We rent out benchtop assembly and packing machines, and our customers run them hard with little care. Each machine needs a compact air cylinder, on a foot and with hose connections, to push and pull a small guided slide.

1. Stroke 30 mm. At 0.5 MPa it pushes with at least 40 N and pulls with at least 35 N.
2. Supply up to 1.0 MPa, proof pressure 1.5 MPa.
3. The slide weighs 0.18 kg, runs at up to 500 mm/s and has no stops. The cylinder must stop it at both ends.
4. The slide's fork is 4.8 mm thick, with a 10.5 mm slot open downwards and edges broken by 0.5 mm. It may run 0.2 mm off line sideways.
5. The line of push is 23 mm above our plate. Two M4 bolts, 15 mm apart across that line, hold the unit. Retracted, the fork's middle is 5.5 mm in front of the bolts.
6. Some machines use adaptor plates instead, with four M4 screws on a 15.5 mm square, at either end of the cylinder.
7. Retracted and without hoses: at most 75 mm long, 28 mm wide and 50 mm high. Mass at most 150 g.
8. Soft hose, 4 mm outside and 2.5 mm inside, leaving in any level direction and changed by hand.
9. A hand leaning on the far end with 50 N, at full push, must not bend anything.
10. Indoor use at 5 to 50 °C, with damp storage between rentals.
11. Five million double strokes. Our workshop must be able to change the seals with hand tools.
12. No position sensing now, but the housing should accept 4 mm round switches later.
13. Room for an asset label of at least 20 x 12 mm.
14. 4,000 units a year. This is a mid-priced product: price matters, but a stopped machine costs us more.

The designer's answer:

**What the slide asks for**

Force sets the bore. At 0.5 MPa a 10 mm piston gives 78.5 mm² × 0.5 = 39 N, just short of the 40 N asked. A 12 mm piston gives 113 × 0.5 = 57 N. With a 6 mm rod, 85 mm² is left on the return side, which gives 42 N against 35 N. A 16 mm bore would only add bulk. A return spring would take force from the push and length from the body, so air drives both ways.

At 1.0 MPa the push is 113 N and the pull 85 N. These are the steady loads. The end blow is worse. The slide with rod, piston and joint is about 0.202 kg, so at 500 mm/s it carries ½ × 0.202 × 0.5² = 0.025 J.

**Stopping the slide inside 47 mm**

Metal stops give way by only a few hundredths of a millimetre, so the force would be far higher than with rubber. Air cushions need sleeves, chambers and needle screws, and these cost length and money. I put a 1 mm urethane bumper on each face of the piston.

Air keeps pushing while the bumper squeezes. At 1.0 MPa and about 0.23 mm of squeeze, one bumper takes 0.025 J + 113 N × 0.23 mm = 0.051 J. Its volume is 41 mm³, so that is 1.2 J/cm³, with little to spare. I estimate a peak of 600 N, still to be tested. The piston's hub stays 0.4 mm below the striking face, which is the room before metal meets metal.

The length then adds up. The collar ends 8.5 mm behind the front face. Piston rim and bumpers take 6 mm, the stroke 30 mm, and the bore ends at 44.5 mm. The rear wall brings the body to 47 mm.

**One body, closed at the rear**

A tube with two end caps needs two joints and two seals. A blind bore in one block needs one opening. I choose a 25 mm square extrusion in 6063-T6, sawn, machined and hard anodised. At 4,000 a year it uses about 200 m of profile with the saw cuts, and the die also forms three switch grooves. Between groove and bore, the thinnest wall under pressure is 1.1 mm, at a relief near the front, and proof pressure loads it to 1.5 × 6.3 / 1.1 = 8.6 MPa.

The rear wall is 2 mm thick under its recess. Proof pressure gives 0.75 × 1.5 × 6² / 2² = 10 MPa there. The piston's blow of 600 N gives more, about 0.75 × 600 / 113 × 6² / 2² = 36 MPa. Four M4 threads at each end take the adaptor plates.

A snap ring holds the collar in. It costs less than a threaded cap and comes out with pliers. The blow and the air load its groove with 600 + 85 N over about 11 mm², some 60 MPa.

**Getting soft seals past hard edges**

The piston seal is 12.5 mm across when free, and the collar's O-ring 12.4 mm. Both must enter a 12 mm bore past the ring groove. The first 3.4 mm of the bore is therefore 13 mm wide, and a 20 degree cone closes the seals down gently. The same cone stops the collar.

The front air passage opens into a shallow relief with 20 degree flanks, so the piston seal meets no hole edge. Both passages lie outside the seal's stroke. At 500 mm/s, air moves through a 1.2 mm passage at 113 × 500 / 1.13 = 50,000 mm/s, or 50 m/s, which is no restriction worth enlarging it for.

**A rod that must not be pushed sideways**

The rod runs in the collar, and the piston is the second support. Fully out, their middles are only 5.9 mm apart, while the fork pulls 50 mm ahead of the collar. One newton sideways at the fork puts 8.5 N on the piston. Screwing the slide rigidly to the rod would therefore wear out the seals.

A spool joint avoids this. The fork sits round a 10 mm neck between two flanges, with 0.25 mm free on each side and 0.2 mm along the stroke. It is free in height, and the rod may spin. The spool screws onto the M5 rod end, and a nut locks it.

The rod is stainless 304, turned and ground to 5.95 mm. It is pressed into the piston and riveted over. A screw there would need length and could work loose. Collar and piston are turned from 6061-T6, each with its critical fits cut in one chucking.

**The foot carries everything from one end**

The fork's place relative to the bolts leaves room for a foot under the rod, in front of the body. An angle bent from 3 mm S235 sheet would be cheapest, and it would bear the steady loads. The end blow is too much for it. Up to 600 N lands on the housing while the air pushes the other way with 113 N, so about 490 N can reach the foot. The bend would see 490 × 21.5 / 37.5 = 281 MPa, against a yield of 235 MPa.

The foot is therefore an angle milled from 42CrMo4 bar, bought hardened and tempered. It costs more metal and cutting. The wall is 4 mm thick, which leaves 1 mm to the rod nut, and the foot 6 mm. After zinc plating it is baked, so that hydrogen doesn't make it brittle.

Where wall meets foot, the section has 25 × 4² / 6 = 66.7 mm³, and the blow gives 490 × 17 / 66.7 = 125 MPa. The 1.5 mm corner raises this about 1.4 times, to 175 MPa. A sudden blow can also swing the foot up to 1.8 times as far as a steady force. This raises the blow, but not the air's steady push against it, so the foot can feel 1.8 × 600 − 113 = 967 N. That makes 175 × 967 / 490 = 345 MPa. I reckon that the milled steel bears about 350 MPa, back and forth, for the ten million blows of five million double strokes. Across the bolt holes the foot sees 490 × 20 / 96 = 102 MPa before such factors, and 201 MPa with the swing. The holes' edges may raise this by more than the corner does, which must still be worked out.

The worst steady case is full push with a hand on the far end. Where wall meets foot, the moment is 50 × 49 + 113 × 17 = 4,370 N mm. Over 66.7 mm³ that is 66 MPa, far below the yield of at least 650 MPa.

**Hoses on top**

Fittings on the sides would break the 28 mm width, so both ports look up. Push-in fittings grip stiff tube well but soft hose poorly. I buy miniature banjo elbows with a barb and a knurled cap nut. The hose comes off by hand. To aim an elbow, slacken its slotted stud, turn the block and tighten to 1 N m. Seals, snap ring, nut, screws and washers are also catalogue parts. There are no cables.

**Putting it together and opening it again**

The piston is pressed and riveted on the rod, then takes its seal and bumpers. This group goes into the body. The collar, with its two seals, follows over the rod, and then the snap ring. Label, foot, nut, spool and elbows come last.

For new seals, take off spool, nut and foot, then the snap ring, and draw out the rod. The riveted piston stays on, since its seal stretches off.

The foot bolts lie under the cylinder's screw heads, so no key reaches them from above. Bolt the foot from below, or fix it first and add the cylinder afterwards, before nut and spool go on, as they don't pass the foot's rod hole.

**Check against the brief**

- Stroke: met, 30.0 mm from touch to touch.
- Force at 0.5 MPa: 57 N and 42 N before seal friction. Push is met; the pull has 7 N for friction, to be tested.
- Pressure: met by calculation, as proof pressure gives the body at most 1.5 × 113 / 11 = 15 MPa, at the ring groove when the piston presses on the collar, against a yield of at least 160 MPa; each unit type still needs its proof test.
- Stopping 0.18 kg at 500 mm/s: not shown yet. The foot's corner sees 345 MPa against about 350 MPa, too close for two estimates, and its bolt holes are open; the bumper is to be tested. The bumper is near its limit, and warm urethane squeezes further, by an estimated 0.30 of the 0.4 mm available. The foot's sum rests on the estimated peak of 600 N and leaves almost nothing for a harder one, so the blow must be measured, cold and warm, before release. If it tops 600 N, the bumpers must be thicker.
- Fork, line of push and bolts: met as drawn, at 23 mm height, 15 mm between bolts and 5.5 mm in front of them, with the restricted bolt access above. Beyond the slide's 0.2 mm off line, the neck has only 0.05 mm left, so line up the foot before tightening its bolts. Do your fork's legs end more than 10 mm above the plate, clear of foot and bolt heads?
- Adaptor plates: met at both ends, with four M4 on a 15.5 mm square.
- Size: met. It is 67 mm long, or 74.5 mm with the rear elbow pointing straight back, at most 25.2 mm wide with the outlets turned sideways, and 45.2 mm high.
- Mass: met by estimate, 65 g for the bare cylinder and 67 g for the rest, 132 g in all. The first unit must be weighed, as the 18 g left must cover any error in the estimate.
- Hoses: hand change is met. Direction is met with a screwdriver, except straight at the other elbow, where the hose must bend round it. Can your machines accept that bend? Raising one elbow until its hose clears the other would take 6.2 mm, and only 4.8 mm of height is left. Without your yes this direction stays missed, and needs other fittings or more height. Grip is to be tested.
- Leaning hand: met, 66 MPa against at least 650 MPa.
- Temperature and damp storage: to be tested. Metal parts are plated, anodised, chromated or stainless. A blackened snap ring might rust first, so it is bought in stainless steel, at a somewhat higher price.
- Five million double strokes: to be tested. Bumpers, the piston's 1 mm lands, the rear wall's edge and the foot's inside corner and bolt holes are the parts to watch.
- Seal change with hand tools: met.
- Later switches: met for the housing only. This piston has no magnet, and one would need more length.
- Label: met, 26 x 16 mm.
- Volume: met, as every process suits 4,000 a year.
- Price: not costed; parts and work must still be priced.

design.py (build123d, millimetres) builds the pieces and their assembly, and ends with product, the parts list, where each made piece names the folder of its shop programs. Its other words: bodies: what moves as one, the first standing still; joins: how the copies of a body hold; joints: a tree, each at 0 in the pose drawn; after: joints that move first; holds_by: the pair that keeps a setting, or hand, or load; stops: copies that meet at the end of a range; order: each copy with the way it comes from, and how far; show: about six seconds of the product at work; stands: false if it is held, hung or bolted down; mounted: what a wall, door or bench holds; set: formed after fitting; comes_out: pulls right out; yearly: how many are made in a year; spec: the ratings, loads, sizes and flows of such a product; drives: what moves each axis; tools: tool points with their payload.

FILE: design.py
"""Compact double-acting air cylinder, 12 mm bore, 30 mm stroke, on a foot bracket, with a spool joint and two hose elbows."""

import math

from build123d import *


# Threads: major diameter, pitch
M4, M4_PITCH = 4, 0.7
M5, M5_PITCH = 5, 0.8
CAP_THREAD, FINE_PITCH = 5.5, 0.5  # M5.5 x 0.5 of the cap nuts, whose core clears the swollen tube
LEAD_IN = 0.3  # chamfer of mouths and ends
RAMP = 30  # degrees, of the lead-ins on rod and collar that a seal passes
BORE_RAMP = 20  # degrees, of the cones that close a seal down into the bore

# Cylinder; distances along the bore run from the body's front face
BORE = 12  # honed; H9 and Ra 0.4 once it is hard anodised
STROKE = 30
BODY_W = 25
BODY_L = 17 + STROKE
BODY_DIAGONAL = 32
SWITCH_AT, SWITCH_D, SWITCH_MOUTH = 9.5, 4.2, 3  # grooves for 4 mm round position switches
SWITCH_NECK_R = 0.4
MOUNT_PITCH = 15.5
MOUNT_CORE = M4 - M4_PITCH  # runs through, and passes an M3 screw
MOUNT_CBORE_D, MOUNT_CBORE_L = 6.5, 4  # at both ends
MOUNT_THREAD_L = 7.5  # 7 usable
SEAT_D, SEAT_L = 13, 3.4  # wider than the free seals; a cone runs from it into the bore, and stops the collar
RING_AT, RING_GROOVE_D, RING_GROOVE_W = 1.5, 13.6, 1.15  # groove to JIS B 2804 for a 13 mm bore
RELIEF_D, RELIEF_W = 12.6, 1.4  # the front passage opens into it, clear of the piston seal on its way in
BORE_L = BODY_L - 2.5  # the rear wall is part of the body
BORE_END_R = 0.3  # where the bore meets the rear wall
RECESS_L, RECESS_PAD_D, RECESS_PAD_H = 0.5, 4, 0.3  # in the rear face
FRONT_PORT, REAR_PORT = 7.5, BODY_L - 5  # M5 x 0.8 ports
PORT_CORE = M5 - M5_PITCH
PORT_SINK_D = 5.2  # stays inside the gasket's bead
PORT_THREAD_L, PORT_L = 4.6, 5.8  # as deep as the wall over the relief allows
PASSAGE_D = 1.2  # from each port into the bore
FRONT_PASSAGE, REAR_PASSAGE = FRONT_PORT + 1, REAR_PORT + 1.4  # both lie beyond the piston seal's stroke

# Snap ring, JIS B 2804 size 13: its lugs leave 6 clear going in and 6.6 seated, so only the rod runs through it
RING_T, RING_W, RING_LUG, RING_HOLE, RING_GAP = 1, 1.8, 3.5, 1.5, 3.6

# Collar
ROD_NOMINAL = 6
COLLAR_PLAY = 0.06
COLLAR_FLOAT = 0.2  # between cone and ring: the ring always seats, and the stroke under pressure is never short
COLLAR_FRONT = RING_AT + RING_T + COLLAR_FLOAT
COLLAR_REAR, COLLAR_TAIL_L = 8.5, 1.3  # the tapered tail leads the tube gasket on, and leaves room for the air; its face takes the bumper
GASKET_CORD, GASKET_ID = 1, 10
GASKET_AT, GASKET_GROOVE_D, GASKET_GROOVE_W = 5.3, 10.4, 1.3
ROD_SEAL_AT, ROD_SEAL_GROOVE_D, ROD_SEAL_GROOVE_W = 4.4, 9, 2.5
ROD_SEAL_W, ROD_SEAL_LIP, ROD_SEAL_SPREAD = 2.2, 0.5, 0.15  # each lip stands out by SPREAD until it is fitted

# Bumpers, one on each face of the piston: the stops, of urethane 95 Shore A
BUMPER_D, BUMPER_T, BUMPER_DRAFT = 10.4, 1, 5
BUMPER_STRETCH = 0.3  # on the diameter, once it sits on its hub
BUMPER_VENTS, BUMPER_VENT_W, BUMPER_VENT_H = 4, 1, 0.3  # air gets behind the whole piston through them at each stop

# Piston
PISTON_D = BORE - 0.1
HUB_D, HUB_NECK_D, HUB_H, HUB_ROOT_R = 7.6, 6.9, 0.6, 0.2  # a dovetail on each face keeps its bumper, and stays clear of the stop
PISTON_RIM_L = BORE_L - COLLAR_REAR - STROKE - 2 * BUMPER_T
PISTON_L = PISTON_RIM_L + 2 * HUB_H
PISTON_FRONT = BORE_L - BUMPER_T - PISTON_RIM_L - HUB_H  # retracted
PISTON_GROOVE_AT = PISTON_L / 2
PISTON_GROOVE_D, PISTON_GROOVE_W = 8, 2
PISTON_SEAL_W, PISTON_SEAL_CROWN, PISTON_SEAL_SQUEEZE = 1.6, 0.4, 0.25
SPIGOT_D, SPIGOT_PRESS = 4, 0.02  # ground in reamed: the press seals and centres, the rivet head holds
RIVET_D, RIVET_SUNK = 5.6, 0.2

# Rod
ROD_D = ROD_NOMINAL - 0.05
ROD_OUT = 14  # retracted, from the front face to the tip
ROD_END_L, ROD_THREAD_L = 10.5, 9.6  # M5 x 0.8, 9 usable
ROD_STANDS = 0.7
ROD_FLATS, ROD_FLATS_L = 5, 3  # a ramp follows each
ROD_SHOULDER = ROD_OUT + PISTON_FRONT  # from the tip
ROD_L = ROD_SHOULDER + PISTON_L - RIVET_SUNK
TIP_CHAMFER = 0.5
NUT_AF, NUT_T = 8, 4

# Spool joint
SPOOL_D, SPOOL_FLATS, SPOOL_FLANGE = 14, 13, 3
SPOOL_NECK_D, SPOOL_NECK_L, SPOOL_ROOT_R = 10, 5, 0.5
SPOOL_L = 2 * SPOOL_FLANGE + SPOOL_NECK_L
SPOOL_EDGE, SPOOL_SINK_D = 0.3, 5.8
SPOOL_ON = M5  # length of rod inside it; the rod nut is jammed against it
SPOOL_TURN, NUT_TURN = 50, 35  # degrees, of the flats from the top

# Foot bracket, milled; its section is set by the blow at each end of the stroke
WALL = 4  # the rod nut comes within 1 mm of it
FOOT_T = 6
AXIS_H = 23
BRACKET_H = AXIS_H + BODY_W / 2
CORNER_R, HEEL_R = 1.5, 1  # the inside corner ends where the foot bolts' heads begin
FOOT_L = 15
FOOT_HOLE_AT, FOOT_HOLE_PITCH = 9, 15  # under the screws' heads: bolt the foot from below, or down before the cylinder goes on
CLEAR_M4 = 4.5  # ISO 273 medium
ROD_HOLE_D = 8.5
TOP_CLIP, TOE_CLIP, CLIP_BEVEL = 2, 2.5, 0.8
BRACKET_EDGE = 0.3  # broken in the tumbler

# Screws and washers
SCREW_L = 16
HEAD_D, HEAD_H, HEAD_EDGE = 7, 4, 0.5
HEAD_KEY, HEAD_SOCKET_L, HEAD_SINK_D = 3, 2.2, 3.7
HEAD_RIBS, HEAD_RIB_L, HEAD_RIB_W, HEAD_RIB_DEPTH = 40, 3, 0.4, 0.05
WASHER_D, WASHER_ID, WASHER_T = 8, 4.3, 0.5
SPRING_D, SPRING_W, SPRING_T, SPRING_SPLIT, SPRING_EDGE = 7, 1.2, 1.2, 0.25, 0.3

# Hose elbows for tube 4 x 2.5, catalogue fittings that come assembled; distances along the outlet run from the stud's axis
BLOCK = 8
BLOCK_BALL_D = 11.2  # the cube's corners are turned to this ball
BLOCK_BORE = 5.2
BLOCK_CBORE_D, BLOCK_EDGE = 7.2, 0.15
FLAT_GASKET_D = 7  # bonded gaskets: a steel ring takes the clamp, and a nitrile lip inside it seals
FLAT_GASKET_ID = 5.9  # 1 N m on the stud gives 1000 N, and 90 MPa under the ring
LIP_BEAD_D, LIP_BEAD_W, LIP_SQUEEZE = 5.4, 0.15, 0.15  # the bead's inside, its width, and the share of its height that it gives
LIP_WEB_D, LIP_WEB_T = 4.8, 0.2  # the web grips the stud: it centres the gasket, and keeps gasket and block on
PORT_GASKET_T = 1.5
HEAD_GASKET_T = 0.8
STUD_HEAD_D, STUD_HEAD_H, STUD_PROUD = 7, 1.8, 0.2
BLOCK_CBORE_L = STUD_HEAD_H - STUD_PROUD + HEAD_GASKET_T
STUD_SLOT_W, STUD_SLOT_L = 1.2, 1
STUD_IN_PORT = 3.4  # the short stud of M5 air fittings; its clamp is under a third of what strips the port
STUD_TO_CROSS = HEAD_GASKET_T + BLOCK / 2 - BLOCK_CBORE_L  # under the head
STUD_L = STUD_TO_CROSS + BLOCK / 2 + PORT_GASKET_T + STUD_IN_PORT
STUD_WAIST_D, STUD_WAIST_L = 4, 3  # leaves a ring of room in the block
STUD_WAIST_AT = STUD_TO_CROSS - STUD_WAIST_L / 2
STUD_BORE, STUD_CROSS_D = 1.8, 1.2
AIR_WAY = 1.8  # through the nipple
NIPPLE_RELIEF_D, NIPPLE_RELIEF_W, NIPPLE_THREAD_TO = 4.7, 0.6, 6.9
NIPPLE_NECK_D, BARB_AT = 2.6, 8.5  # the tube's end closes in behind the barb
BARB_D, BARB_TO, NIPPLE_CONE_TO = 3.2, 9.9, 11  # the cap nut's mouth squeezes the tube's wall on it by a fifth
NIPPLE_D, NIPPLE_TO = 2.5, 12.5
CAP_D, CAP_L, CAP_MOUTH = 6.5, 7, 4.2
CAP_CORE = CAP_THREAD - FINE_PITCH
CAP_THREAD_L, CAP_CORE_L, CAP_CONE_TO = 3.2, 3.5, 4.6  # a cone wedges the tube into the mouth
KNURL_TEETH, KNURL_ROWS, KNURL_DEPTH = 20, 8, 0.12  # rolled diamond knurl
KNURL_PITCH = 2 * CAP_L / KNURL_ROWS  # along the axis
KNURL_FLOOR, KNURL_ANGLE = 0.3, 150  # a groove's section along the axis
FRONT_AIM, REAR_AIM = 55, 127  # degrees from +x, of the outlets
FRONT_SLOT, REAR_SLOT = 53, 6  # and of the studs' slots

# Label
LABEL_AT, LABEL_L, LABEL_T, LABEL_R = 11, 26, 0.1, 1.2
LABEL_TOP, LABEL_SIDE = 5.3, 2.3  # its edges, from the middle of the top and of the side

ON_BASE = (Align.CENTER, Align.CENTER, Align.MIN)
UNDER_BASE = (Align.CENTER, Align.CENTER, Align.MAX)


def ramp_length(rise, angle=RAMP):
    return rise / math.tan(math.radians(angle))


def cone_at(diameter):
    """Where the cone between seat and bore has that diameter."""
    return SEAT_L + ramp_length((SEAT_D - diameter) / 2, BORE_RAMP)


def rims(part, diameter, *heights):
    """The circular edges of that diameter at those heights."""
    return [e for e in part.edges().filter_by(GeomType.CIRCLE)
            if abs(2 * e.radius - diameter) < 1e-4 and any(abs(e.arc_center.Z - z) < 1e-4 for z in heights)]


def body_section():
    """The extruded profile, with a switch groove in each side and in the underside."""
    with BuildSketch() as profile:
        Rectangle(BODY_W, BODY_W)
        Circle(BODY_DIAGONAL / 2, mode=Mode.INTERSECT)
        with PolarLocations(SWITCH_AT, 3, start_angle=180, angular_range=270):
            Circle(SWITCH_D / 2, mode=Mode.SUBTRACT)
            Rectangle(SWITCH_D, SWITCH_MOUTH, align=(Align.MIN, Align.CENTER), mode=Mode.SUBTRACT)
        fillet([v for v in profile.vertices() if math.hypot(v.X, v.Y) < BODY_W / 2], SWITCH_NECK_R)
    return profile.sketch


def bore_outline():
    """Distance and diameter along the mouth, the collar's seat, the cone, the relief and the blind bore."""
    near, far = FRONT_PASSAGE - RELIEF_W / 2, FRONT_PASSAGE + RELIEF_W / 2
    flank = ramp_length((RELIEF_D - BORE) / 2, BORE_RAMP)
    return [(0, SEAT_D + 2 * LEAD_IN), (LEAD_IN, SEAT_D), (SEAT_L, SEAT_D), (cone_at(BORE), BORE),
            (near - flank, BORE), (near, RELIEF_D), (far, RELIEF_D), (far + flank, BORE), (BORE_L, BORE)]


def make_body():
    """Origin: the middle of the front face; the bore runs along +x and the ports look up."""
    front = Plane((0, 0, 0), x_dir=(0, 1, 0), z_dir=(-1, 0, 0))
    rear = Plane.YZ.offset(BODY_L)
    top = Plane.XY.offset(BODY_W / 2)
    profile = body_section()
    with BuildPart() as body:
        extrude(Plane.YZ * profile, amount=BODY_L, dir=(1, 0, 0))
        with BuildSketch(Plane.XY) as bore:  # the bore, and the snap ring's groove
            Polygon((0, 0), (BORE_L, 0), *[(x, diameter / 2) for x, diameter in reversed(bore_outline())], align=None)
            fillet(bore.vertices().sort_by_distance((BORE_L, BORE / 2, 0))[0], BORE_END_R)
            with Locations((RING_AT, 0)):
                Rectangle(RING_GROOVE_W, RING_GROOVE_D / 2, align=Align.MIN)
        revolve(axis=Axis.X, mode=Mode.SUBTRACT)
        with Locations(rear):
            Cylinder(BORE / 2, RECESS_L, align=UNDER_BASE, mode=Mode.SUBTRACT)
        with Locations(rear.offset(-RECESS_L)):
            Cylinder(RECESS_PAD_D / 2, RECESS_PAD_H, align=ON_BASE)
        for face in (front, rear):
            with Locations(face), GridLocations(MOUNT_PITCH, MOUNT_PITCH, 2, 2):
                Cylinder(MOUNT_CORE / 2, BODY_L / 2, align=UNDER_BASE, mode=Mode.SUBTRACT)
                Cylinder(M4 / 2, MOUNT_CBORE_L + MOUNT_THREAD_L, align=UNDER_BASE, mode=Mode.SUBTRACT)
                Cylinder(MOUNT_CBORE_D / 2, MOUNT_CBORE_L, align=UNDER_BASE, mode=Mode.SUBTRACT)
                Cone(MOUNT_CBORE_D / 2, MOUNT_CBORE_D / 2 + LEAD_IN, LEAD_IN, align=UNDER_BASE, mode=Mode.SUBTRACT)
            with Locations(face.offset(-MOUNT_CBORE_L)), GridLocations(MOUNT_PITCH, MOUNT_PITCH, 2, 2):
                Cone(M4 / 2 - LEAD_IN / 2, M4 / 2 + LEAD_IN / 2, LEAD_IN, align=UNDER_BASE, mode=Mode.SUBTRACT)
        with Locations(top), Locations((FRONT_PORT, 0), (REAR_PORT, 0)):
            Cylinder(PORT_CORE / 2, PORT_L, align=UNDER_BASE, mode=Mode.SUBTRACT)
            Cylinder(M5 / 2, PORT_THREAD_L, align=UNDER_BASE, mode=Mode.SUBTRACT)
            Cone(PORT_SINK_D / 2 - LEAD_IN, PORT_SINK_D / 2, LEAD_IN, align=UNDER_BASE, mode=Mode.SUBTRACT)
        with Locations(top), Locations((FRONT_PASSAGE, 0), (REAR_PASSAGE, 0)):
            Cylinder(PASSAGE_D / 2, BODY_W / 2, align=UNDER_BASE, mode=Mode.SUBTRACT)
    return body.part


def collar_outline():
    """Distance and diameter along the flange, the cone that it rests on, the spigot and the tail."""
    flange_d, spigot_d = SEAT_D - COLLAR_PLAY, BORE - COLLAR_PLAY
    tail_d = spigot_d - 2 * COLLAR_TAIL_L * math.tan(math.radians(RAMP))
    return [(COLLAR_FRONT, flange_d), (cone_at(flange_d), flange_d), (cone_at(spigot_d), spigot_d), (COLLAR_REAR - COLLAR_TAIL_L, spigot_d), (COLLAR_REAR, tail_d)]


def make_collar():
    """The rod's bearing. z is the distance from the body's front face."""
    with BuildPart() as collar:
        with BuildSketch(Plane.XZ):
            Polygon((0, COLLAR_FRONT), *[(diameter / 2, z) for z, diameter in collar_outline()], (0, COLLAR_REAR), align=None)
        revolve(axis=Axis.Z)
        Hole(ROD_NOMINAL / 2, COLLAR_REAR)
        with BuildSketch(Plane.XZ):  # grooves of the tube gasket and the rod seal
            with Locations((GASKET_GROOVE_D / 2, GASKET_AT)):
                Rectangle(GASKET_CORD, GASKET_GROOVE_W, align=Align.MIN)
            with Locations((0, ROD_SEAL_AT)):
                Rectangle(ROD_SEAL_GROOVE_D / 2, ROD_SEAL_GROOVE_W, align=Align.MIN)
        revolve(axis=Axis.Z, mode=Mode.SUBTRACT)
        chamfer(rims(collar, ROD_NOMINAL, COLLAR_REAR), LEAD_IN)
    return collar.part


def make_piston():
    """Origin: the face that bears on the rod's shoulder."""
    with BuildPart() as piston:
        Cone(HUB_D / 2, HUB_NECK_D / 2, HUB_H, align=ON_BASE)
        with Locations((0, 0, HUB_H)):
            Cylinder(PISTON_D / 2, PISTON_RIM_L, align=ON_BASE)
        with Locations((0, 0, PISTON_L)):
            Cone(HUB_NECK_D / 2, HUB_D / 2, HUB_H, align=UNDER_BASE)
        with BuildSketch(Plane.XZ):
            with Locations((PISTON_GROOVE_D / 2, PISTON_GROOVE_AT)):
                Rectangle(BORE / 2, PISTON_GROOVE_W, align=(Align.MIN, Align.CENTER))
        revolve(axis=Axis.Z, mode=Mode.SUBTRACT)
        with Locations((0, 0, PISTON_L)):
            CounterSinkHole(SPIGOT_D / 2, RIVET_D / 2 + RIVET_SUNK, counter_sink_angle=90)
        chamfer(rims(piston, PISTON_D, HUB_H, PISTON_L - HUB_H) + rims(piston, SPIGOT_D, 0), LEAD_IN)
        fillet(rims(piston, HUB_NECK_D, HUB_H, PISTON_L - HUB_H), HUB_ROOT_R)
    return piston.part


def make_bumper():
    """Drawn free; its bore has the taper of the piston's dovetail. Origin: the face that lies on the piston."""
    inner, flare = (HUB_NECK_D - BUMPER_STRETCH) / 2, (HUB_D - HUB_NECK_D) / 2 * BUMPER_T / HUB_H
    draft = math.tan(math.radians(BUMPER_DRAFT))
    with BuildPart() as bumper:
        with BuildSketch(Plane.XZ):
            Polygon((inner, 0), (BUMPER_D / 2, 0), (BUMPER_D / 2 - BUMPER_T * draft, BUMPER_T), (inner + flare, BUMPER_T), align=None)
        revolve(axis=Axis.Z)
        with BuildSketch(Plane.XY.offset(BUMPER_T)):  # vents across the striking face
            with PolarLocations(BUMPER_D / 2, BUMPER_VENTS, start_angle=180 / BUMPER_VENTS):
                Rectangle(BUMPER_D / 2, BUMPER_VENT_W)
        extrude(amount=-BUMPER_VENT_H, taper=BUMPER_DRAFT, mode=Mode.SUBTRACT)
    return bumper.part


def make_rod(riveted=True):
    """Origin: the threaded tip. Before it is riveted, the head's metal stands as a longer spigot."""
    spigot_r, head_r = (SPIGOT_D + SPIGOT_PRESS) / 2, RIVET_D / 2
    head_h, flats_to = head_r - spigot_r, ROD_END_L + ROD_FLATS_L
    with BuildPart() as rod:
        with BuildSketch(Plane.XZ):  # the ramp lets the rod seal pass
            Polygon((0, 0), (M5 / 2, 0), (M5 / 2, ROD_END_L), (ROD_D / 2, ROD_END_L + ramp_length((ROD_D - M5) / 2)),
                    (ROD_D / 2, ROD_SHOULDER), (spigot_r, ROD_SHOULDER), (spigot_r, ROD_L), (0, ROD_L), align=None)
        revolve(axis=Axis.Z)
        chamfer(rims(rod, M5, 0), TIP_CHAMFER)
        with BuildSketch(Plane.YZ):  # spanner flats; each runs out in a ramp, which lifts the seal's lip onto the rod
            Polygon((ROD_FLATS / 2, ROD_END_L), (ROD_D, ROD_END_L), (ROD_D, flats_to + ramp_length(ROD_D - ROD_FLATS / 2)), (ROD_FLATS / 2, flats_to), align=None)
            mirror(about=Plane.YZ)
        extrude(amount=ROD_D, both=True, mode=Mode.SUBTRACT)
        with Locations((0, 0, ROD_L)):
            if riveted:
                Cone(spigot_r, head_r, head_h, align=UNDER_BASE)
            else:
                Cylinder(spigot_r, rivet_stock(), align=ON_BASE)
        if not riveted:
            chamfer(rims(rod, 2 * spigot_r, ROD_L + rivet_stock()), LEAD_IN)
    return rod.part


def rivet_stock():
    """The length of spigot that is spread into the rivet head."""
    spigot_r, head_r = (SPIGOT_D + SPIGOT_PRESS) / 2, RIVET_D / 2
    return round((head_r - spigot_r) ** 2 * (head_r + 2 * spigot_r) / (3 * spigot_r ** 2), 1)


def make_rod_seal():
    """Lip ring, drawn free; its open side looks along +z, at the pressure."""
    inner, outer = ROD_NOMINAL / 2, ROD_SEAL_GROOVE_D / 2
    lip_in, lip_out = inner - ROD_SEAL_SPREAD, outer + ROD_SEAL_SPREAD
    with BuildPart() as seal:
        with BuildSketch(Plane.XZ):
            Polygon((inner, 0), (outer, 0), (lip_out, ROD_SEAL_W), (lip_out - ROD_SEAL_LIP, ROD_SEAL_W), ((inner + outer) / 2, ROD_SEAL_W / 2),
                    (lip_in + ROD_SEAL_LIP, ROD_SEAL_W), (lip_in, ROD_SEAL_W), align=None)
        revolve(axis=Axis.Z)
    return seal.part


def make_piston_seal():
    """Two-way ring with a narrow crown, drawn free."""
    root, crown = PISTON_GROOVE_D / 2, BORE / 2 + PISTON_SEAL_SQUEEZE
    shoulder = crown - (PISTON_SEAL_W - PISTON_SEAL_CROWN) * 2 / 3
    with BuildPart() as seal:
        with BuildSketch(Plane.XZ):
            Polygon((root, -PISTON_SEAL_W / 2), (shoulder, -PISTON_SEAL_W / 2), (crown, -PISTON_SEAL_CROWN / 2),
                    (crown, PISTON_SEAL_CROWN / 2), (shoulder, PISTON_SEAL_W / 2), (root, PISTON_SEAL_W / 2), align=None)
        revolve(axis=Axis.Z)
    return seal.part


def make_tube_gasket():
    """O-ring, stretched on the floor of its groove."""
    with BuildPart() as ring:
        Torus((GASKET_GROOVE_D + GASKET_CORD) / 2, GASKET_CORD / 2)
    return ring.part


def make_snap_ring():
    """Bore circlip, sprung into its groove; the gap is at -y."""
    outer = RING_GROOVE_D / 2
    reach, across = outer - RING_LUG + RING_HOLE, RING_GAP / 2 + RING_HOLE  # a plier hole from the axis, and from the middle of the gap
    turn = math.asin(across / reach)
    with BuildPart() as ring:
        with BuildSketch() as flat:
            Circle(outer + RING_W)
            with Locations((0, -0.2 * RING_W)):  # off centre: the ring thins toward its lugs
                Circle(outer - 0.8 * RING_W, mode=Mode.SUBTRACT)
            with Locations(Rot(0, 0, math.degrees(turn))), Locations((-RING_GAP / 4, -outer)):
                Rectangle(2 * RING_HOLE + RING_GAP / 2, 2 * RING_LUG)
            mirror(about=Plane.YZ)
            Circle(outer, mode=Mode.INTERSECT)
            Rectangle(RING_GAP, 2 * outer, align=(Align.CENTER, Align.MAX), mode=Mode.SUBTRACT)
            fillet(flat.vertices(), 0.2 * RING_W)
            with Locations(*[(side * across, -reach * math.cos(turn)) for side in (-1, 1)]):
                Circle(RING_HOLE / 2, mode=Mode.SUBTRACT)
        extrude(amount=RING_T)
    return ring.part


def make_rod_nut():
    corner = NUT_AF / 2 / math.cos(math.radians(30))
    drop = (corner - NUT_AF / 2) * math.tan(math.radians(30))
    with BuildPart() as nut:
        with BuildSketch():
            RegularPolygon(corner, 6)
        extrude(amount=NUT_T)
        with BuildSketch(Plane.XZ):  # bore, and both faces chamfered at 30 degrees
            Polygon((M5 / 2, 0), (NUT_AF / 2, 0), (corner, drop), (corner, NUT_T - drop), (NUT_AF / 2, NUT_T), (M5 / 2, NUT_T), align=None)
        revolve(axis=Axis.Z, mode=Mode.INTERSECT)
    return nut.part


def make_spool():
    """The fork of the driven slide sits in its neck. Origin: the outer face."""
    with BuildPart() as spool:
        Cylinder(SPOOL_NECK_D / 2, SPOOL_L, align=ON_BASE)
        with Locations((0, 0, 0), (0, 0, SPOOL_L - SPOOL_FLANGE)):
            Cylinder(SPOOL_D / 2, SPOOL_FLANGE, align=ON_BASE)
        Hole(M5 / 2)
        chamfer(rims(spool, SPOOL_D, 0, SPOOL_FLANGE, SPOOL_L - SPOOL_FLANGE, SPOOL_L), SPOOL_EDGE)
        chamfer(rims(spool, M5, 0, SPOOL_L), (SPOOL_SINK_D - M5) / 2)
        fillet(rims(spool, SPOOL_NECK_D, SPOOL_FLANGE, SPOOL_L - SPOOL_FLANGE), SPOOL_ROOT_R)
        with BuildSketch(Plane.YZ) as flats:  # spanner flats, with their edges broken
            with Locations((0, SPOOL_L / 2)):
                with GridLocations(0, SPOOL_L - SPOOL_FLANGE, 1, 2):
                    Rectangle(SPOOL_FLATS, SPOOL_FLANGE)
                chamfer(flats.vertices(), SPOOL_EDGE)
                Rectangle(SPOOL_FLATS - 2 * SPOOL_EDGE, SPOOL_L)
        extrude(amount=SPOOL_D, both=True, mode=Mode.INTERSECT)
    return spool.part


def clip_bevels():
    """The planes of the bevels on the bracket's clipped corners: the two at the top, and the two at the toe."""
    top, toe = [], []
    for side in (-1, 1):
        for bevels, middle, face, clip in (
                (top, (-WALL, side * (BODY_W - TOP_CLIP) / 2, BRACKET_H - TOP_CLIP / 2), Vector(-1, 0, 0), Vector(0, side, 1).normalized()),
                (toe, (TOE_CLIP / 2 - FOOT_L, side * (BODY_W - TOE_CLIP) / 2, FOOT_T), Vector(0, 0, 1), Vector(-1, side, 0).normalized())):
            bevels.append(Plane(Vector(middle) - (face + clip) * CLIP_BEVEL / 2, x_dir=face.cross(clip), z_dir=face + clip))
    return top, toe


def make_foot_bracket():
    """Origin: under the face that bears on the body; the foot points to -x."""
    top_bevels, toe_bevels = clip_bevels()
    with BuildPart() as bracket:
        with BuildSketch(Plane.XZ) as side:
            Polygon((0, 0), (0, BRACKET_H), (-WALL, BRACKET_H), (-WALL, FOOT_T), (-FOOT_L, FOOT_T), (-FOOT_L, 0), align=None)
            fillet(side.vertices().sort_by_distance((-WALL, FOOT_T, 0))[0], CORNER_R)
            fillet(side.vertices().sort_by_distance((0, 0, 0))[0], HEEL_R)
        extrude(amount=BODY_W / 2, both=True)
        chamfer(bracket.edges().filter_by(Axis.X).group_by(Axis.Z)[-1], TOP_CLIP)
        chamfer(bracket.edges().filter_by(Axis.Z).group_by(Axis.X)[0], TOE_CLIP)
        inner = bracket.faces().filter_by(Axis.X).group_by(Axis.X)[1] + bracket.faces().filter_by(Axis.Z).group_by(Axis.Z)[1]
        outer = bracket.faces().filter_by(Axis.X).group_by(Axis.X)[-1] + bracket.faces().filter_by(Axis.Z).group_by(Axis.Z)[0]
        cut_edges = [e for face in inner + outer for e in face.edges() if abs(e.length - BODY_W) > 1e-3]
        chamfer(cut_edges + list(bracket.edges().filter_by(GeomType.CIRCLE)), BRACKET_EDGE)
        with Locations(*top_bevels, *toe_bevels):
            Box(3 * TOE_CLIP, 2 * CLIP_BEVEL, CLIP_BEVEL, align=ON_BASE, mode=Mode.SUBTRACT)
        with Locations(Plane((-WALL, 0, AXIS_H), x_dir=(0, 1, 0), z_dir=(-1, 0, 0))):
            CounterSinkHole(ROD_HOLE_D / 2, ROD_HOLE_D / 2 + LEAD_IN, WALL, 90)
            with GridLocations(MOUNT_PITCH, MOUNT_PITCH, 2, 2):
                CounterSinkHole(CLEAR_M4 / 2, CLEAR_M4 / 2 + LEAD_IN, WALL, 90)
        with Locations((-FOOT_HOLE_AT, 0, FOOT_T)), GridLocations(0, FOOT_HOLE_PITCH, 1, 2):
            CounterSinkHole(CLEAR_M4 / 2, CLEAR_M4 / 2 + LEAD_IN, FOOT_T, 90)
    return bracket.part


def make_cap_screw():
    with BuildPart() as screw:
        Cylinder(HEAD_D / 2, HEAD_H, align=ON_BASE)
        Cylinder(M4 / 2, SCREW_L, align=UNDER_BASE)
        fillet(rims(screw, HEAD_D, HEAD_H), HEAD_EDGE)
        chamfer(rims(screw, M4, -SCREW_L), TIP_CHAMFER)
        with BuildSketch(Plane.XY.offset(HEAD_H)):
            RegularPolygon(HEAD_KEY / 2, 6, major_radius=False)
        extrude(amount=-HEAD_SOCKET_L, mode=Mode.SUBTRACT)
        with Locations((0, 0, HEAD_H)):
            Cone(0, HEAD_SINK_D / 2, HEAD_SINK_D / 2, align=UNDER_BASE, mode=Mode.SUBTRACT)
        with BuildSketch(Plane.XY.offset(HEAD_H)):  # straight knurl
            with PolarLocations(HEAD_D / 2, HEAD_RIBS):
                Polygon((-HEAD_RIB_DEPTH, 0), (HEAD_RIB_DEPTH, -HEAD_RIB_W), (HEAD_RIB_DEPTH, HEAD_RIB_W), align=None)
        extrude(amount=-HEAD_RIB_L, mode=Mode.SUBTRACT)
    return screw.part


def make_spring_washer():
    """Pressed flat under the screw's head."""
    with BuildPart() as washer:
        Cylinder(SPRING_D / 2, SPRING_T, align=ON_BASE)
        Hole(SPRING_D / 2 - SPRING_W)
        fillet(rims(washer, SPRING_D, 0, SPRING_T), SPRING_EDGE)
        with Locations(Location((SPRING_D / 2, 0, SPRING_T / 2), (30, 0, 0))):
            Box(SPRING_D / 2, SPRING_SPLIT, 4 * SPRING_T, mode=Mode.SUBTRACT)
    return washer.part


def make_plain_washer():
    with BuildPart() as washer:
        Cylinder(WASHER_D / 2, WASHER_T, align=ON_BASE)
        Hole(WASHER_ID / 2)
    return washer.part


def make_elbow_block():
    """Origin: the middle of the cube; the stud goes down z and the nipple points along +x."""
    face = BLOCK / 2
    relief_to = face + NIPPLE_RELIEF_W
    with BuildPart() as block:
        Box(BLOCK, BLOCK, BLOCK)
        Sphere(BLOCK_BALL_D / 2, rotation=(0, 90, 0), mode=Mode.INTERSECT)
        with BuildSketch(Plane.XY):  # tip, barb, neck and thread
            Polygon((face, 0), (NIPPLE_TO, 0), (NIPPLE_TO, NIPPLE_D / 2), (NIPPLE_CONE_TO, NIPPLE_D / 2), (BARB_TO, BARB_D / 2), (BARB_AT, BARB_D / 2),
                    (BARB_AT, NIPPLE_NECK_D / 2), (NIPPLE_THREAD_TO, NIPPLE_NECK_D / 2), (NIPPLE_THREAD_TO, CAP_THREAD / 2 - LEAD_IN),
                    (NIPPLE_THREAD_TO - LEAD_IN, CAP_THREAD / 2), (relief_to, CAP_THREAD / 2), (relief_to, NIPPLE_RELIEF_D / 2), (face, NIPPLE_RELIEF_D / 2), align=None)
        revolve(axis=Axis.X)
        with Locations((0, 0, face)):
            CounterBoreHole(BLOCK_BORE / 2, BLOCK_CBORE_D / 2, BLOCK_CBORE_L)
        chamfer(rims(block, BLOCK_CBORE_D, face), BLOCK_EDGE)
        with Locations(Plane.YZ):
            Cylinder(AIR_WAY / 2, NIPPLE_TO, align=ON_BASE, mode=Mode.SUBTRACT)
    return block.part


def make_elbow_stud():
    """Hollow banjo screw. Origin: the underside of its head."""
    with BuildPart() as stud:
        Cylinder(STUD_HEAD_D / 2, STUD_HEAD_H, align=ON_BASE)
        Cylinder(M5 / 2, STUD_L, align=UNDER_BASE)
        chamfer(rims(stud, STUD_HEAD_D, STUD_HEAD_H), LEAD_IN)
        chamfer(rims(stud, M5, -STUD_L), TIP_CHAMFER)
        with BuildSketch(Plane.XZ):
            with Locations((STUD_WAIST_D / 2, -STUD_WAIST_AT)):
                Rectangle(M5 / 2, STUD_WAIST_L, align=(Align.MIN, Align.MAX))
        revolve(axis=Axis.Z, mode=Mode.SUBTRACT)
        with Locations((0, 0, -STUD_L)):
            Cylinder(STUD_BORE / 2, STUD_L - STUD_WAIST_AT, align=ON_BASE, mode=Mode.SUBTRACT)
        with Locations((0, 0, -STUD_TO_CROSS)):
            Cylinder(STUD_CROSS_D / 2, M5, rotation=(90, 0, 0), mode=Mode.SUBTRACT)
        with Locations((0, 0, STUD_HEAD_H)):
            Box(2 * STUD_HEAD_D, STUD_SLOT_W, STUD_SLOT_L, align=UNDER_BASE, mode=Mode.SUBTRACT)
    return stud.part


def flat_gasket(thickness):
    """The steel ring of a bonded gasket."""
    with BuildPart() as gasket:
        Cylinder(FLAT_GASKET_D / 2, thickness, align=ON_BASE)
        Hole(FLAT_GASKET_ID / 2)
    return gasket.part


def gasket_lip(thickness):
    """Bonded inside a ring of that thickness, and drawn free: its bead stands out of both faces."""
    web, bead, ring = LIP_WEB_D / 2, LIP_BEAD_D / 2, FLAT_GASKET_ID / 2
    middle, half = thickness / 2, thickness / 2 / (1 - LIP_SQUEEZE)
    side = [(web, LIP_WEB_T / 2), (bead - LIP_BEAD_W / 2, LIP_WEB_T / 2), (bead, half), (bead + LIP_BEAD_W, half), (ring, middle - LIP_BEAD_W)]
    with BuildPart() as lip:
        with BuildSketch(Plane.XZ):
            Polygon(*[(r, middle - h) for r, h in side], *[(r, middle + h) for r, h in reversed(side)], align=None)
        revolve(axis=Axis.Z)
    return lip.part


def make_port_gasket():
    """Between the body and the elbow block."""
    return flat_gasket(PORT_GASKET_T)


def make_port_gasket_lip():
    return gasket_lip(PORT_GASKET_T)


def make_head_gasket():
    """Under the stud's head."""
    return flat_gasket(HEAD_GASKET_T)


def make_head_gasket_lip():
    return gasket_lip(HEAD_GASKET_T)


def knurl_tooth():
    """One diamond, left standing between two right-hand and two left-hand grooves; it points along +x."""
    with BuildPart() as tooth:
        for height in (-KNURL_DEPTH / 4, KNURL_DEPTH):
            radius = CAP_D / 2 - KNURL_DEPTH + height
            long = KNURL_PITCH - KNURL_FLOOR - 2 * height * math.tan(math.radians(KNURL_ANGLE / 2))
            wide = long / KNURL_PITCH * 2 * math.pi * radius / KNURL_TEETH
            with BuildSketch(Plane.YZ.offset(radius)):
                Polygon((-wide / 2, 0), (0, -long / 2), (wide / 2, 0), (0, long / 2), align=None)
        loft(ruled=True)
    return tooth.part


def make_cap_nut():
    """Origin: the threaded end."""
    root = CAP_D / 2 - KNURL_DEPTH
    tooth = knurl_tooth()
    with BuildPart() as nut:
        Cylinder(root, CAP_L, align=ON_BASE)
        with Locations(*[Location((0, 0, row * KNURL_PITCH / 2), (0, 0, (row + 1) * 180 / KNURL_TEETH)) for row in range(KNURL_ROWS + 1)]):
            with PolarLocations(0, KNURL_TEETH):
                add(tooth)
        with BuildSketch(Plane.XZ):  # thread, cone, mouth with its lead-in, and both ends chamfered
            Polygon((CAP_THREAD / 2, 0), (CAP_D / 2 - LEAD_IN, 0), (CAP_D / 2 + LEAD_IN, 2 * LEAD_IN), (CAP_D / 2 + LEAD_IN, CAP_L - 2 * LEAD_IN), (CAP_D / 2 - LEAD_IN, CAP_L),
                    (CAP_MOUTH / 2 + LEAD_IN, CAP_L), (CAP_MOUTH / 2, CAP_L - LEAD_IN), (CAP_MOUTH / 2, CAP_CONE_TO), (CAP_CORE / 2, CAP_CORE_L),
                    (CAP_CORE / 2, CAP_THREAD_L), (CAP_THREAD / 2, CAP_THREAD_L), align=None)
        revolve(axis=Axis.Z, mode=Mode.INTERSECT)
    return nut.part


def make_label():
    """Film wrapped over the body's upper edge, in the body's coordinates."""
    profile = body_section()
    with BuildPart() as label:
        with BuildSketch(Plane.YZ.offset(LABEL_AT)):
            add(profile)
            offset(amount=LABEL_T)
            add(profile, mode=Mode.SUBTRACT)
            with Locations((-LABEL_TOP, LABEL_SIDE)):
                Rectangle(BODY_W, BODY_W, align=(Align.MAX, Align.MIN), mode=Mode.INTERSECT)
        extrude(amount=LABEL_L, dir=(1, 0, 0))
        fillet([e for e in label.edges().filter_by(GeomType.LINE) if abs(e.length - LABEL_T) < 1e-4], LABEL_R)
    return label.part


# Places
TIP_AT, PISTON_AT = -ROD_OUT - ROD_STANDS, PISTON_FRONT - ROD_STANDS
NUT_AT = TIP_AT + SPOOL_ON
SPOOL_AT = NUT_AT - SPOOL_L
BODY_TOP = AXIS_H + BODY_W / 2
BLOCK_Z = BODY_TOP + PORT_GASKET_T + BLOCK / 2
HEAD_GASKET_Z = BLOCK_Z + BLOCK / 2 - BLOCK_CBORE_L
PORTS, AIMS, SLOTS = (FRONT_PORT, REAR_PORT), (FRONT_AIM, REAR_AIM), (FRONT_SLOT, REAR_SLOT)
MOUNTS = [(y * MOUNT_PITCH / 2, AXIS_H + z * MOUNT_PITCH / 2) for y, z in ((-1, 1), (1, -1), (1, 1), (-1, -1))]


def on_bore(x, turn=0):
    """Lays a piece's z along the bore; at turn 0 its y looks up."""
    return Pos(x, 0, AXIS_H) * Rot(turn, 0, 0) * Plane.YZ.location


def on_mount(x, y, z):
    return Location((x, y, z), (0, -90, 0))


def on_port(x, z, turn=0):
    return Location((x, 0, z), (0, 0, turn))


def heading(aim):
    return [math.cos(math.radians(aim)), math.sin(math.radians(aim)), 0]


def outlet(x, aim, along):
    """A point on the axis of an elbow's nipple."""
    return [x + along * heading(aim)[0], along * heading(aim)[1], BLOCK_Z]

if __name__ == "__main__":
    screw, spring_washer, plain_washer, bumper = make_cap_screw(), make_spring_washer(), make_plain_washer(), make_bumper()
    block, stud, cap_nut = make_elbow_block(), make_elbow_stud(), make_cap_nut()
    port_gasket, port_lip, head_gasket, head_lip = make_port_gasket(), make_port_gasket_lip(), make_head_gasket(), make_head_gasket_lip()
    assembly = Compound(children=[
        Location((0, 0, 0)) * make_foot_bracket(),  # Foot bracket-1
        Location((0, 0, AXIS_H)) * make_body(),  # Body-1
        Location((0, 0, AXIS_H)) * make_label(),  # Label-1
        on_bore(0) * make_collar(),  # Collar-1
        on_bore(RING_AT) * make_snap_ring(),  # Snap ring-1
        on_bore(ROD_SEAL_AT) * make_rod_seal(),  # Rod seal-1
        on_bore(GASKET_AT + GASKET_GROOVE_W / 2) * make_tube_gasket(),  # Tube gasket-1
        on_bore(TIP_AT, SPOOL_TURN) * make_rod(),  # Rod-1
        on_bore(PISTON_AT) * make_piston(),  # Piston-1
        on_bore(PISTON_AT + PISTON_GROOVE_AT) * make_piston_seal(),  # Piston seal-1
        on_bore(PISTON_AT + HUB_H) * Rot(180, 0, 0) * bumper,  # Bumper-1
        on_bore(PISTON_AT + PISTON_L - HUB_H) * bumper,  # Bumper-2
        on_bore(NUT_AT, NUT_TURN) * make_rod_nut(),  # Rod nut-1
        on_bore(SPOOL_AT, SPOOL_TURN) * make_spool(),  # Spool-1
        *[on_mount(-WALL, y, z) * plain_washer for y, z in MOUNTS],  # Plain washer
        *[on_mount(-WALL - WASHER_T, y, z) * spring_washer for y, z in MOUNTS],  # Spring washer
        *[on_mount(-WALL - WASHER_T - SPRING_T, y, z) * screw for y, z in MOUNTS],  # Cap screw
        *[on_port(x, BODY_TOP) * port_gasket for x in PORTS],  # Port gasket
        *[on_port(x, BODY_TOP) * port_lip for x in PORTS],  # Port gasket lip
        *[on_port(x, HEAD_GASKET_Z) * head_gasket for x in PORTS],  # Head gasket
        *[on_port(x, HEAD_GASKET_Z) * head_lip for x in PORTS],  # Head gasket lip
        *[on_port(x, BLOCK_Z, aim) * block for x, aim in zip(PORTS, AIMS)],  # Elbow block
        *[on_port(x, BLOCK_Z + STUD_TO_CROSS, slot) * stud for x, slot in zip(PORTS, SLOTS)],  # Elbow stud
        *[on_port(x, BLOCK_Z, aim) * Plane.YZ.offset(BLOCK / 2).location * cap_nut for x, aim in zip(PORTS, AIMS)],  # Cap nut
    ])


def thread(male, d, pitch, start, end):
    return {"male": male, "d": d, "pitch": pitch, "from": start, "to": end}


PRESSURE, TOP_PRESSURE, PROOF_PRESSURE = 0.5, 1.0, 1.5  # MPa
TOOL_POINT = [SPOOL_AT + SPOOL_L / 2, 0, AXIS_H]
PUSH_AREA = math.pi * BORE ** 2 / 4
PULL_AREA = PUSH_AREA - math.pi * ROD_NOMINAL ** 2 / 4
RETRACTED, EXTENDED = -ROD_STANDS, STROKE - ROD_STANDS
SLACKENED = 180  # degrees of a stud that free its elbow
SIDES, SCREWS = ("front", "rear"), range(1, len(MOUNTS) + 1)
ELBOW = "miniature hose elbow M5 for tube 4 x 2.5, banjo type with cap nut and captive steel and nitrile gaskets, nickel-plated brass, 15 bar"
ELBOW_PARTS = ("Elbow stud", "Head gasket", "Head gasket lip", "Elbow block", "Port gasket", "Port gasket lip", "Cap nut")
YELLOW_ZINC = "brass"
ON_AXIS, OUT, UP = [0, 0, AXIS_H], [-1, 0, 0], [0, 0, 1]

# No electrics: an outside 5/2 valve feeds the rear elbow to extend the rod (57 N at 0.5 MPa) and the front elbow to retract it (42 N).
# The round rod is free to spin. Each elbow is aimed with its stud slackened, and then clamped between the steel rings of its gaskets.
# A cap nut comes off to go over the tube, and pinches it on the nipple's barb when it is screwed home.
# Seals, bore and rod are greased at assembly; the grease is no piece
product = {
    "name": "Compact air cylinder 12 x 30 with foot bracket, spool joint and hose elbows",
    "yearly": 4000,  # of this one bore, stroke and rod end
    "pieces": {
        "Body": {"folder": "body", "material": "aluminium 6063-T6", "finish": "hard anodised aluminium",
                 "threads": [thread(False, M5, M5_PITCH, [x, 0, BODY_W / 2], [x, 0, BODY_W / 2 - PORT_THREAD_L]) for x in PORTS]
                 + [thread(False, M4, M4_PITCH, [end + way * MOUNT_CBORE_L, y, z - AXIS_H], [end + way * (MOUNT_CBORE_L + MOUNT_THREAD_L), y, z - AXIS_H])
                    for end, way in ((0, 1), (BODY_L, -1)) for y, z in MOUNTS]},
        "Collar": {"folder": "collar", "material": "aluminium 6061-T6", "finish": "anodised aluminium"},
        "Piston": {"folder": "piston", "material": "aluminium 6061-T6", "finish": "aluminium"},  # clear chromate; it runs greased on the bore's hard coat
        "Bumper": {"folder": "bumper", "material": "TPU", "finish": "black rubber"},
        "Rod": {"folder": "rod", "material": "stainless steel 304", "finish": "stainless steel", "set": True,
                "threads": [thread(True, M5, M5_PITCH, [0, 0, 0], [0, 0, ROD_THREAD_L])]},
        "Spool": {"folder": "spool", "material": "free-cutting steel 11SMnPb30", "finish": "zinc steel",
                  "threads": [thread(False, M5, M5_PITCH, [0, 0, 0], [0, 0, SPOOL_L])]},
        "Foot bracket": {"folder": "foot_bracket", "material": "alloy steel 42CrMo4", "finish": "zinc steel"},  # hardened and tempered bar; baked after plating
        "Elbow block": {"bought": ELBOW, "material": "brass C360", "finish": "nickel", "grams": 2.95,
                        "threads": [thread(True, CAP_THREAD, FINE_PITCH, [NIPPLE_THREAD_TO, 0, 0], [BLOCK / 2 + NIPPLE_RELIEF_W, 0, 0])]},
        "Elbow stud": {"bought": ELBOW, "material": "brass C360", "finish": "nickel", "grams": 1.95,
                       "threads": [thread(True, M5, M5_PITCH, [0, 0, -STUD_L], [0, 0, -STUD_WAIST_AT - STUD_WAIST_L])]},
        "Cap nut": {"bought": ELBOW, "material": "brass C360", "finish": "nickel", "grams": 0.73,
                    "threads": [thread(False, CAP_THREAD, FINE_PITCH, [0, 0, 0], [0, 0, CAP_THREAD_L])]},
        "Port gasket": {"bought": ELBOW, "material": "stainless steel 304", "finish": "blackened steel", "grams": 0.13},
        "Port gasket lip": {"bought": ELBOW, "material": "rubber NBR", "finish": "black rubber", "grams": 0.01},
        "Head gasket": {"bought": ELBOW, "material": "stainless steel 304", "finish": "blackened steel", "grams": 0.07},
        "Head gasket lip": {"bought": ELBOW, "material": "rubber NBR", "finish": "black rubber", "grams": 0.01},
        "Label": {"folder": "label", "material": "PET", "finish": "light grey plastic"},
        "Rod seal": {"bought": "pneumatic rod seal 6 x 9 x 2.2, nitrile lip ring", "material": "rubber NBR", "finish": "black rubber", "grams": 0.1},
        "Piston seal": {"bought": "pneumatic piston seal 12 x 8 x 1.6, nitrile, double-acting", "material": "rubber NBR", "finish": "black rubber", "grams": 0.12},
        "Tube gasket": {"bought": f"ORING {GASKET_ID}x{GASKET_CORD}", "material": "rubber NBR", "finish": "black rubber"},
        "Snap ring": {"bought": "bore circlip JIS B 2804 13 x 1, groove 13.6 x 1.15, spring-hard stainless steel", "material": "stainless steel 304", "finish": "stainless steel", "grams": 0.48},
        "Rod nut": {"bought": "hexagon nut DIN 934 M5, 8 x 4, nickel plated", "material": "steel C45", "finish": "nickel", "grams": 1.1,
                    "threads": [thread(False, M5, M5_PITCH, [0, 0, 0], [0, 0, NUT_T])]},
        "Cap screw": {"bought": f"ISO4762 M4x{SCREW_L}", "material": "alloy steel 42CrMo4", "finish": YELLOW_ZINC},
        "Spring washer": {"bought": "spring lock washer M4, DIN 7980, square section, 4.1 x 7 x 1.2", "material": "spring steel", "finish": YELLOW_ZINC, "grams": 0.188},
        "Plain washer": {"bought": "small plain washer M4, ISO 7092, 4.3 x 8 x 0.5", "material": "mild steel S235", "finish": YELLOW_ZINC, "grams": 0.14},
    },
    "bodies": {
        "cylinder": ["Foot bracket-1", "Body-1"],
        "rod": ["Rod-1", "Piston-1", "Piston seal-1", "Bumper-1", "Bumper-2", "Rod nut-1", "Spool-1"],
        **{f"{side} elbow": [f"Elbow block-{k}", f"Head gasket-{k}", f"Head gasket lip-{k}"] for k, side in enumerate(SIDES, 1)},
        **{f"{side} stud": [f"Elbow stud-{k}"] for k, side in enumerate(SIDES, 1)},
        **{f"{side} cap nut": [f"Cap nut-{k}"] for k, side in enumerate(SIDES, 1)},
    },
    "joins": [["Piston-1", "Rod-1", "press"], ["Rod-1", "Piston-1", "stake"], ["Snap ring-1", "Body-1", "snap"], ["Label-1", "Body-1", "glue"]],
    "joints": [
        {"name": "rod", "type": "turn-slide", "on": "cylinder", "moves": "rod", "at": ON_AXIS, "axis": OUT, "range": {"slide": [RETRACTED, EXTENDED]}},
        *[{"name": f"{side} stud", "type": "screw", "on": "cylinder", "moves": f"{side} stud", "at": [x, 0, BLOCK_Z], "axis": UP,
           "pitch": M5_PITCH, "range": [0, 360 * STUD_IN_PORT / M5_PITCH], "comes_out": True} for side, x in zip(SIDES, PORTS)],
        *[{"name": f"{side} elbow", "type": "hinge", "on": "cylinder", "moves": f"{side} elbow", "at": [x, 0, BLOCK_Z], "axis": UP,
           "after": {f"{side} stud": SLACKENED}, "holds_by": [f"Elbow stud-{k}", f"Head gasket-{k}"]} for k, (side, x) in enumerate(zip(SIDES, PORTS), 1)],
        *[{"name": f"{side} cap nut", "type": "screw", "on": f"{side} elbow", "moves": f"{side} cap nut", "at": outlet(x, aim, BLOCK / 2), "axis": heading(aim),
           "pitch": FINE_PITCH, "range": [0, 360 * (NIPPLE_THREAD_TO - BLOCK / 2) / FINE_PITCH], "comes_out": True} for side, x, aim in zip(SIDES, PORTS, AIMS)],
    ],
    "stops": [{"joint": "rod.slide", "at": RETRACTED, "between": ["Bumper-2", "Body-1"]}, {"joint": "rod.slide", "at": EXTENDED, "between": ["Bumper-1", "Collar-1"]}],
    # rated at 0.5 MPa and peak at 1.0 MPa are the push; the pull is three quarters of it
    "drives": [{"joint": "rod.slide", "by": ["Body-1", "Piston-1"], "rated": round(PRESSURE * PUSH_AREA), "peak": round(TOP_PRESSURE * PUSH_AREA), "speed": 500, "brake": False}],
    "tools": [{"on": "Spool-1", "at": TOOL_POINT, "payload_kg": 0.18}],  # the bumpers stop it and the rod from full speed
    "stands": False,
    "mounted": ["Foot bracket-1"],
    "order": [
        {"put": ["Body-1"]},
        {"group": "piston and rod", "steps": [
            {"put": ["Rod-1"]},
            {"put": ["Piston-1"], "from": [1, 0, 0], "travel": 10},
            {"put": ["Piston seal-1"], "from": [1, 0, 0], "travel": 8},
            {"put": ["Bumper-2"], "from": [1, 0, 0], "travel": 5},  # each is stretched over its dovetail from a taper sleeve
            {"put": ["Bumper-1"], "from": OUT, "travel": 60}]},
        {"put": ["@piston and rod"], "from": OUT, "travel": 50},
        {"group": "collar", "steps": [
            {"put": ["Collar-1"]},
            {"put": ["Rod seal-1"], "from": [1, 0, 0], "travel": 8},
            {"put": ["Tube gasket-1"], "from": [1, 0, 0], "travel": 6}]},
        {"put": ["@collar"], "from": OUT, "travel": 25},
        {"put": ["Snap ring-1"], "from": OUT, "travel": 20},
        {"put": ["Label-1"], "from": [0, -1, 1], "travel": 15},
        {"put": ["Foot bracket-1"], "from": OUT, "travel": 20},
        *[{"group": f"screw {k}", "steps": [
            {"put": [f"Cap screw-{k}"]},
            {"put": [f"Spring washer-{k}"], "from": [1, 0, 0], "travel": 18},
            {"put": [f"Plain washer-{k}"], "from": [1, 0, 0], "travel": 18}]} for k in SCREWS],
        *[{"put": [f"@screw {k}"], "from": OUT, "travel": 30} for k in SCREWS],
        {"put": ["Rod nut-1"], "from": OUT, "travel": 12},
        {"put": ["Spool-1"], "from": OUT, "travel": 10},
        *[{"put": [f"{name}-{k}" for name in ELBOW_PARTS], "from": UP, "travel": 10} for k, _ in enumerate(SIDES, 1)],  # each as it comes, driven by its stud
    ],
    "show": [
        {"move": {"rod.slide": EXTENDED}, "seconds": 1},
        {"move": {"rod.slide": RETRACTED}, "seconds": 1},
        {"move": {"front stud": SLACKENED, "rear stud": SLACKENED}, "seconds": 0.5},
        {"move": {"front elbow": 90 - FRONT_AIM, "rear elbow": 90 - REAR_AIM, "rod.turn": SPOOL_TURN - 90}, "seconds": 0.8},  # set for the hoses and the fork
        {"move": {"front stud": 0, "rear stud": 0}, "seconds": 0.5},
        {"move": {"rod.slide": EXTENDED}, "seconds": 1},
        {"move": {"rod.slide": RETRACTED}, "seconds": 1},
    ],
    "spec": {
        "grams": 132,  # an estimate: 65 for the bare cylinder, the rest for bracket, screws, spool and elbows
        "mates": [["Body-1", "M5"], ["Body-1", "M4"], ["Rod-1", "M5"], ["Foot bracket-1", f"holes {FOOT_HOLE_PITCH}"]],
        "work": [{"drive": "rod.slide", "by": "fluid", "out": "rod.slide", "travel": STROKE, "newtons": 40, "rated": round(PRESSURE * PUSH_AREA)}],
        "loads": [{"in": "Body-1", "bar": 10 * PROOF_PRESSURE}, {"on": "Spool-1", "newtons": round(TOP_PRESSURE * PUSH_AREA), "way": [1, 0, 0], "at": TOOL_POINT},
                  {"on": "Spool-1", "newtons": round(TOP_PRESSURE * PULL_AREA), "way": OUT, "at": TOOL_POINT}],
        # each nipple leads to its own side of the piston, and ends there
        "flows": [{"of": "air", "bar": 10 * TOP_PRESSURE, "in": outlet(FRONT_PORT, FRONT_AIM, NIPPLE_TO - 1), "out": [BODY_L / 2, 0, AXIS_H + (BORE + ROD_D) / 4], "bore": 1},
                  {"of": "air", "bar": 10 * TOP_PRESSURE, "in": outlet(REAR_PORT, REAR_AIM, NIPPLE_TO - 1), "out": [BORE_L - ROD_STANDS / 2, 0, AXIS_H + (BORE + HUB_D) / 4], "bore": 1}],
    },
}
